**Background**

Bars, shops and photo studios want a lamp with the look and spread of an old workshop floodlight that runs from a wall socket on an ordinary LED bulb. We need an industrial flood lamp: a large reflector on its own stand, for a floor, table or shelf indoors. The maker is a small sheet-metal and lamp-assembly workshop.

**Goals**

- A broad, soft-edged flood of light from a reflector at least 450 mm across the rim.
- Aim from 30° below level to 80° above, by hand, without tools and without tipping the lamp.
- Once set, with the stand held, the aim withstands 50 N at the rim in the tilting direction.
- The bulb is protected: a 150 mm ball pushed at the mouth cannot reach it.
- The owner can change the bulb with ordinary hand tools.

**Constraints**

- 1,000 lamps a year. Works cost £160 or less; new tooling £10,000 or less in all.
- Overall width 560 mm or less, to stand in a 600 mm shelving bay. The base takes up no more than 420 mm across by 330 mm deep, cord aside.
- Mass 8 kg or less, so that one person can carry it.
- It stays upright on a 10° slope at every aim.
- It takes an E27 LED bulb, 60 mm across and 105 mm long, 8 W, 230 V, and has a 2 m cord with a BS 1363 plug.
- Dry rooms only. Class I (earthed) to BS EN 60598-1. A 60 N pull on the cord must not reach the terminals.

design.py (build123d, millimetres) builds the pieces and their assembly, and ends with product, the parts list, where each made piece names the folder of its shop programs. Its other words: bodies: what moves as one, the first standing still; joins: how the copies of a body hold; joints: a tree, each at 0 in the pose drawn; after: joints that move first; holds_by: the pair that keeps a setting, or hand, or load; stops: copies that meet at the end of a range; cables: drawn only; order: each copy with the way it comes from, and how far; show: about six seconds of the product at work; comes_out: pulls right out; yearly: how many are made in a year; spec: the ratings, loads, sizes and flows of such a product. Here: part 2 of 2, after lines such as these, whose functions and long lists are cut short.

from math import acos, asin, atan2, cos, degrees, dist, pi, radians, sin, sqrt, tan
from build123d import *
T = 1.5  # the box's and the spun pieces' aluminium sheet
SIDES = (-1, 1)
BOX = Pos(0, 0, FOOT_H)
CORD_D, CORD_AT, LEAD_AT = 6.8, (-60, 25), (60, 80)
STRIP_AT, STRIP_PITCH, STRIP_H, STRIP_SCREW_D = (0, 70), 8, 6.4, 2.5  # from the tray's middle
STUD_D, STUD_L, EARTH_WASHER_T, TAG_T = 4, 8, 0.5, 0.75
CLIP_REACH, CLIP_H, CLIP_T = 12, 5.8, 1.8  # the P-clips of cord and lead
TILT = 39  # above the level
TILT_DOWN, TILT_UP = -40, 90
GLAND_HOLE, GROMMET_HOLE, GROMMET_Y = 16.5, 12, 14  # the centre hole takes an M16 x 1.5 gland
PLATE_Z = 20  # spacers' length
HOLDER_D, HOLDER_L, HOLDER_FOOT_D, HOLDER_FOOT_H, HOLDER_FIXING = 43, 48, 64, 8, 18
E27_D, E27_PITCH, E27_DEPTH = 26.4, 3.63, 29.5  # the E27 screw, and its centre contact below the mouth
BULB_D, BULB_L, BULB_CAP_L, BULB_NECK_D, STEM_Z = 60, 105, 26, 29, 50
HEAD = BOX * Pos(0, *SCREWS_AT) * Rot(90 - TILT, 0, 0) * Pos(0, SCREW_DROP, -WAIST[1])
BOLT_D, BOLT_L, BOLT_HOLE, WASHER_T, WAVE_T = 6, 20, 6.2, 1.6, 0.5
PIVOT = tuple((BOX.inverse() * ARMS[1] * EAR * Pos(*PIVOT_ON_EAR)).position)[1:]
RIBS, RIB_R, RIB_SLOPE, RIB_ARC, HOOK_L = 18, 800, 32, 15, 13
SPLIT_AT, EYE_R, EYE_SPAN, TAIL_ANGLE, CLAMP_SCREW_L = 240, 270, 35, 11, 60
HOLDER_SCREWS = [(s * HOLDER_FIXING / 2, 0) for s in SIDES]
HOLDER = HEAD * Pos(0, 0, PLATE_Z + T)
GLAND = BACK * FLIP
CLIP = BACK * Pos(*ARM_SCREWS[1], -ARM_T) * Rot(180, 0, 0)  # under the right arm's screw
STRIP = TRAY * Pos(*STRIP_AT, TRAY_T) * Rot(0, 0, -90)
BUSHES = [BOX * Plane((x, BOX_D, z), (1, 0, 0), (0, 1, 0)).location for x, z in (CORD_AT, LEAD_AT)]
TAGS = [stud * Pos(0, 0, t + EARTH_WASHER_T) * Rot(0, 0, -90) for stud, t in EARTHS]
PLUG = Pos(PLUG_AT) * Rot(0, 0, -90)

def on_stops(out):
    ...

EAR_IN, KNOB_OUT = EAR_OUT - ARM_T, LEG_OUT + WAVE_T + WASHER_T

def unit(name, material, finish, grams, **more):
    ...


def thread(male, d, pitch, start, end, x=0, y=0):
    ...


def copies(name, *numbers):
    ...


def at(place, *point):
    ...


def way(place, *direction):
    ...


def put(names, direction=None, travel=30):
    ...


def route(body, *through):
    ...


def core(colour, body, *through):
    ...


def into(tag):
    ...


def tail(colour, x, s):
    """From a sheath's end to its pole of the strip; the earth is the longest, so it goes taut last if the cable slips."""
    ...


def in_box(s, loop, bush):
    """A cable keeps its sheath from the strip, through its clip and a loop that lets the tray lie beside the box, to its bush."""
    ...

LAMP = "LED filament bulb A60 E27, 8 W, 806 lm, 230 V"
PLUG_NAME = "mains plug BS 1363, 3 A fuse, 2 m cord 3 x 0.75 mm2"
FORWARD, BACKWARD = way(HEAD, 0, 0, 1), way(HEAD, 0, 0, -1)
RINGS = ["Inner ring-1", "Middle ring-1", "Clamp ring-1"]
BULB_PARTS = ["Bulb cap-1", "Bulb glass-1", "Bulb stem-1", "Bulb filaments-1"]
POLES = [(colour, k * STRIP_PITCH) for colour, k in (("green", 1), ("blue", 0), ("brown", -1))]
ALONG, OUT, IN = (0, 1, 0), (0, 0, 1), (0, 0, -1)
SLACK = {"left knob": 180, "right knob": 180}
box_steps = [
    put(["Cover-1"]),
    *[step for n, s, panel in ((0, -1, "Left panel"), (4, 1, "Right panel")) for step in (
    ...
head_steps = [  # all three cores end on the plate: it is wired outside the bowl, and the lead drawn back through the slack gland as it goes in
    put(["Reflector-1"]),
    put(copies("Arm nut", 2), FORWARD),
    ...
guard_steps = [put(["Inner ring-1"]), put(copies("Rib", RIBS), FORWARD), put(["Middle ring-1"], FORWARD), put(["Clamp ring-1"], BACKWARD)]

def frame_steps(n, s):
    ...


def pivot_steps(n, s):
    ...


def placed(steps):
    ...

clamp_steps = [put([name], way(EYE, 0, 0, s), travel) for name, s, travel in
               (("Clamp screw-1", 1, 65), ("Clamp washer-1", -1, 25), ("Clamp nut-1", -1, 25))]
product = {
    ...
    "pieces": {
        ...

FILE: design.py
        **{name: {"bought": size} for name, size in {
            "Tray nut": "CLINCH M6", "Tray washer": "ISO7089 M6", "Foot": "FOOT 20x3",
            "Frame screw": "ISO7045 M5x25", "Frame nut": "CLINCH M5", "Joint screw": "ISO7045 M5x40", "Joint nut": "ISO7040 M5",
            "Bowl screw": "ISO7045 M6x16", "Bowl nut": "ISO7040 M6", "Arm nut": "CLINCH M5", "Arm screw": "ISO7045 M5x12",
            "Pivot bolt": "ISO4017 M6x20", "Pivot nut": "ISO7040 M6",  # run up until the play is gone
            "Stop washer": "ISO7089 M6", "Wave washer": "DIN137 M6",  # lets the grip fade slowly as the knob is slackened
            "Plate stud": "STUD M5x30", "Plate nut": "ISO4032 M5", "Holder screw": "ISO7045 M4x8", "Strip screw": "ISO7045 M2.5x10",
            "Clip stud": "STUD M5x10", "Clip nut": "ISO4032 M5", "Earth screw": "ISO7045 M4x8",
            "Earth stud": "STUD M4x8", "Earth nut": "ISO4032 M4", "Cable gland": "GLAND M16", "Clamp nut": "ISO4032 M5"}.items()},
        "Tray screw": {"bought": "ISO4762 M6x16", "finish": "zinc steel"},
        "Panel rivet": unit("blind rivet ISO 15977 3.2 x 6", "aluminium", "aluminium", 0.4, set=True),
        "Backing rivet": unit("blind rivet ISO 15977 4.8 x 8", "aluminium", "aluminium", 1.1, set=True),
        "Tray spring washer": unit("spring lock washer M6, DIN 7980, square section, 6.1 x 9.9 x 1.6", "zinc steel", "zinc steel", 0.5),
        "Frame spacer": unit("aluminium round spacer M5 x 13, plain, outside 10", "aluminium", "aluminium", 2),
        "Plate spacer": unit("aluminium round spacer M5 x 20, plain, outside 10", "aluminium", "aluminium", 3),
        "Bowl washer": unit("washer M6, BS 4320 form C, 6.4 x 14 x 1.6", "mild steel", "zinc steel", 1.5),
        "Thrust washer": unit("plastic washer M6, 6.4 x 18 x 1.6, wide, nylon", "pa6", "white plastic", 0.4),
        "Friction washer": unit("plastic washer M8, 8.4 x 16 x 1.6, nylon", "pa6", "white plastic", 0.3),
        "Stop screw": unit("carriage bolt M6 x 20, DIN 603, class 4.6, zinc plated", "zinc steel", "zinc steel", 6.9,
                           threads=[thread(True, BOLT_D, 1, -BOLT_L, -5)]),
        "Knob": unit("star knob 32, M6 threaded bush, DIN 6336", "pa6, glass-filled", "black plastic", 11, threads=[thread(False, BOLT_D, 1, 0, 12)]),
        "Clamp screw": unit("roofing bolt M5 x 60, slotted mushroom head", "mild steel", "zinc steel", 10, threads=[thread(True, 5, 0.8, 0, -CLAMP_SCREW_L)]),
        **dict.fromkeys(("Clamp washer", "Plate washer"), unit("large or penny washer ISO7093 M5, 15 x 1, zinc steel", "mild steel", "zinc steel", 1.2)),
        "Earth washer": unit("serrated lock washer DIN 6798 A, M4", "spring steel", "zinc steel", 0.1),
        "Earth terminal": unit("ring terminal DIN 46237, M4, for 0.75 mm2", "copper, tinned", "tin", 0.6),
        "Earth pillar": unit("hexagon standoff M4 x 20, female-female, 7 across flats, brass", "brass", "brass", 5.6,
                             threads=[thread(False, STUD_D, 0.7, z, PLATE_Z / 2) for z in (0, PLATE_Z)]),
        "Grommet": unit("rubber grommet for a 12 mm hole, 12 x 8, 1.5 mm panel", "rubber", "black rubber", 1),
        "Cord bush": unit("snap-in strain relief cord grip for 6.8 mm cord, 12 x 10.8 hole, holds 120 N", "pa6", "black plastic", 1.4),
        "Lead clip": unit("rubber-lined cable clamp (P-clip) for 6 to 7 mm cord, M5", "zinc steel", "zinc steel", 5),
        "Terminal strip": unit("screw terminal block, 3 poles at 8 mm, 450 V, 24 A", "pa6", "white plastic", 6.6),
        "Gland nut": unit("locknut M16 x 1.5, nylon", "pa6", "black plastic", 1.3, threads=[thread(False, 16, 1.5, 0, 5)]),
        "Lampholder": unit("porcelain lampholder E27, 4 A, 500 V", "porcelain", "white", 110, threads=[
            thread(False, E27_D, E27_PITCH, HOLDER_L - 8, HOLDER_L - E27_DEPTH), *[thread(False, 4, 0.7, 0, 10, x) for x, y in HOLDER_SCREWS]]),
        "Bulb cap": unit(LAMP, "brass", "nickel", 10, threads=[thread(True, E27_D, E27_PITCH, BULB_CAP_L, 6)]),
        "Bulb glass": unit(LAMP, "glass", "clear", 18),
        "Bulb stem": unit(LAMP, "glass", "clear", 3),
        "Bulb filaments": unit(LAMP, "ceramic", "#f0b030 plastic", 0.8),
        "Plug": unit(PLUG_NAME, "pvc", "black plastic", 45),  # the lamp is switched at the wall socket
        "Plug pins": unit(PLUG_NAME, "brass", "brass", 15),
    },
    "bodies": {"stand": ["Cover-1"], "head": placed(head_steps + guard_steps + clamp_steps) + BULB_PARTS, "left knob": ["Knob-1"], "right knob": ["Knob-2"]},
    "joins": [
        *[[f"Frame nut-{n}", "Left panel-1" if n < 5 else "Right panel-1", "press"] for n in range(1, 9)],
        *[[name, "Tray-1", "press"] for name in copies("Tray nut", 4) + copies("Clip stud", 2)],
        *[[name, "Reflector-1", "press"] for name in copies("Plate stud", 3) + copies("Arm nut", 2)],
        *[[name, piece, "press"] for name, piece in zip(copies("Earth stud", 3), ("Holder plate-1", "Tray-1", "Holder plate-1"))],
        *[[name, "Cover-1", "snap"] for name in copies("Cord bush", 2)],
        *[[name, "Tray-1", "glue"] for name in copies("Foot", 4)],
        *[[name, ring, "weld"] for name in copies("Rib", RIBS) for ring in RINGS],  # resistance welds at the crossings
        ["Clamp ring-1", "Reflector-1", "clamp"],
    ],
    "joints": [
        *[{"name": name, "type": "screw", "on": "stand", "moves": name, "at": at(place, 0, 0, 0), "axis": way(place, *OUT), "pitch": 1,
           "range": [0, 360 * (EAR_IN + BOLT_L - KNOB_OUT + 0.5)], "comes_out": True} for name, place in zip(SLACK, on_stops(KNOB_OUT))],
        {"name": "tilt", "type": "hinge", "on": "stand", "moves": "head", "at": at(BOX, 0, *PIVOT), "axis": [-1, 0, 0],
         "range": [TILT_DOWN - TILT, TILT_UP - TILT], "after": SLACK, "holds_by": ["Friction washer-1", "Left arm-1"]}],  # and its like on the right
    "stops": [{"joint": "tilt", "at": end - TILT, "between": ["Left arm-1", "Stop screw-1"]} for end in (TILT_DOWN, TILT_UP)],
    # The cord's earth goes to the tray, whose screws bond the bare box, and on through the lead to the holder plate, whose pillar bonds the reflector.
    # From bush to clip the cord is 150 long and the lead 200. Tails: live and neutral 35 at the strip and 50 in the head, earth 50 and 65.
    "cables": [
        {"d": CORD_D, "finish": "black rubber",  # the first stretch of the 2 m mains cord
         "through": route("stand", *in_box(-1, (-115, 90, 12), BUSHES[0]), (PLUG, (0, 25, 11), (0, -1, 0)))},
        {"d": CORD_D, "finish": "black rubber", "through": [  # the lead to the head; its free loop of about 520 has to span 420 at most
            *route("stand", *in_box(1, (135, 90, 40), BUSHES[1]), (BOX, (95, 410, 10), (1, 0, 0))),
            *route("head", *[(CLIP, (-CLIP_REACH, y, CLIP_H), (0, -1, 0)) for y in (10, -8)], (GLAND, (-30, 12, 52), (1, 0, 0)),
                   (GLAND, (0, 0, 26), IN), (GLAND, (0, 0, -8), IN))]},
        *[tail(colour, x, s) for s in SIDES for colour, x in POLES],
        core("green", "stand", (STRIP, (STRIP_PITCH, 6, STRIP_H / 2), ALONG), into(TAGS[1])),
        core("green", "head", (GLAND, (-2, 0, -8), IN), (HEAD, (32, -14, 12), (0, -1, 0)), into(TAGS[0])),
        *[core(colour, "head", (GLAND, (0, s * 2, -8), IN), (HEAD, (s * 7, s * 24, 10), (-s, 0, 0)),
               (HOLDER, (0, s * GROMMET_Y, -T), OUT), (HOLDER, (0, s * GROMMET_Y, HOLDER_FOOT_H / 2), OUT))
          for (colour, x), s in zip(POLES[1:], SIDES)],
    ],
    "order": [
        *box_steps, *frame_steps(1, -1), *frame_steps(2, 1),
        {"group": "head", "steps": head_steps}, put(["@head"], [0, 0, 1], 150),
        *pivot_steps(1, -1), *pivot_steps(2, 1),
        put(BULB_PARTS, FORWARD, 280),
        {"group": "guard", "steps": guard_steps}, put(["@guard"], FORWARD, 40), *clamp_steps,
        put(["Plug-1", "Plug pins-1"], [0, 0, 1]),
    ],
    "show": [{"light": True, "seconds": 0.5}, {"move": SLACK, "seconds": 0.7}, {"move": {"tilt": -50}, "seconds": 1.3}, {"move": {"tilt": 45}, "seconds": 2},
             {"move": {"tilt": 0}, "seconds": 1}, {"move": dict.fromkeys(SLACK, 0), "seconds": 0.7}],
    "spec": {"volts": 230, "watts": 8, "ip": 20, "loads": [{"joint": "tilt", "newtons": 50}, {"on": "Cord bush-1", "newtons": 60, "way": [0, 1, 0]}]},
}
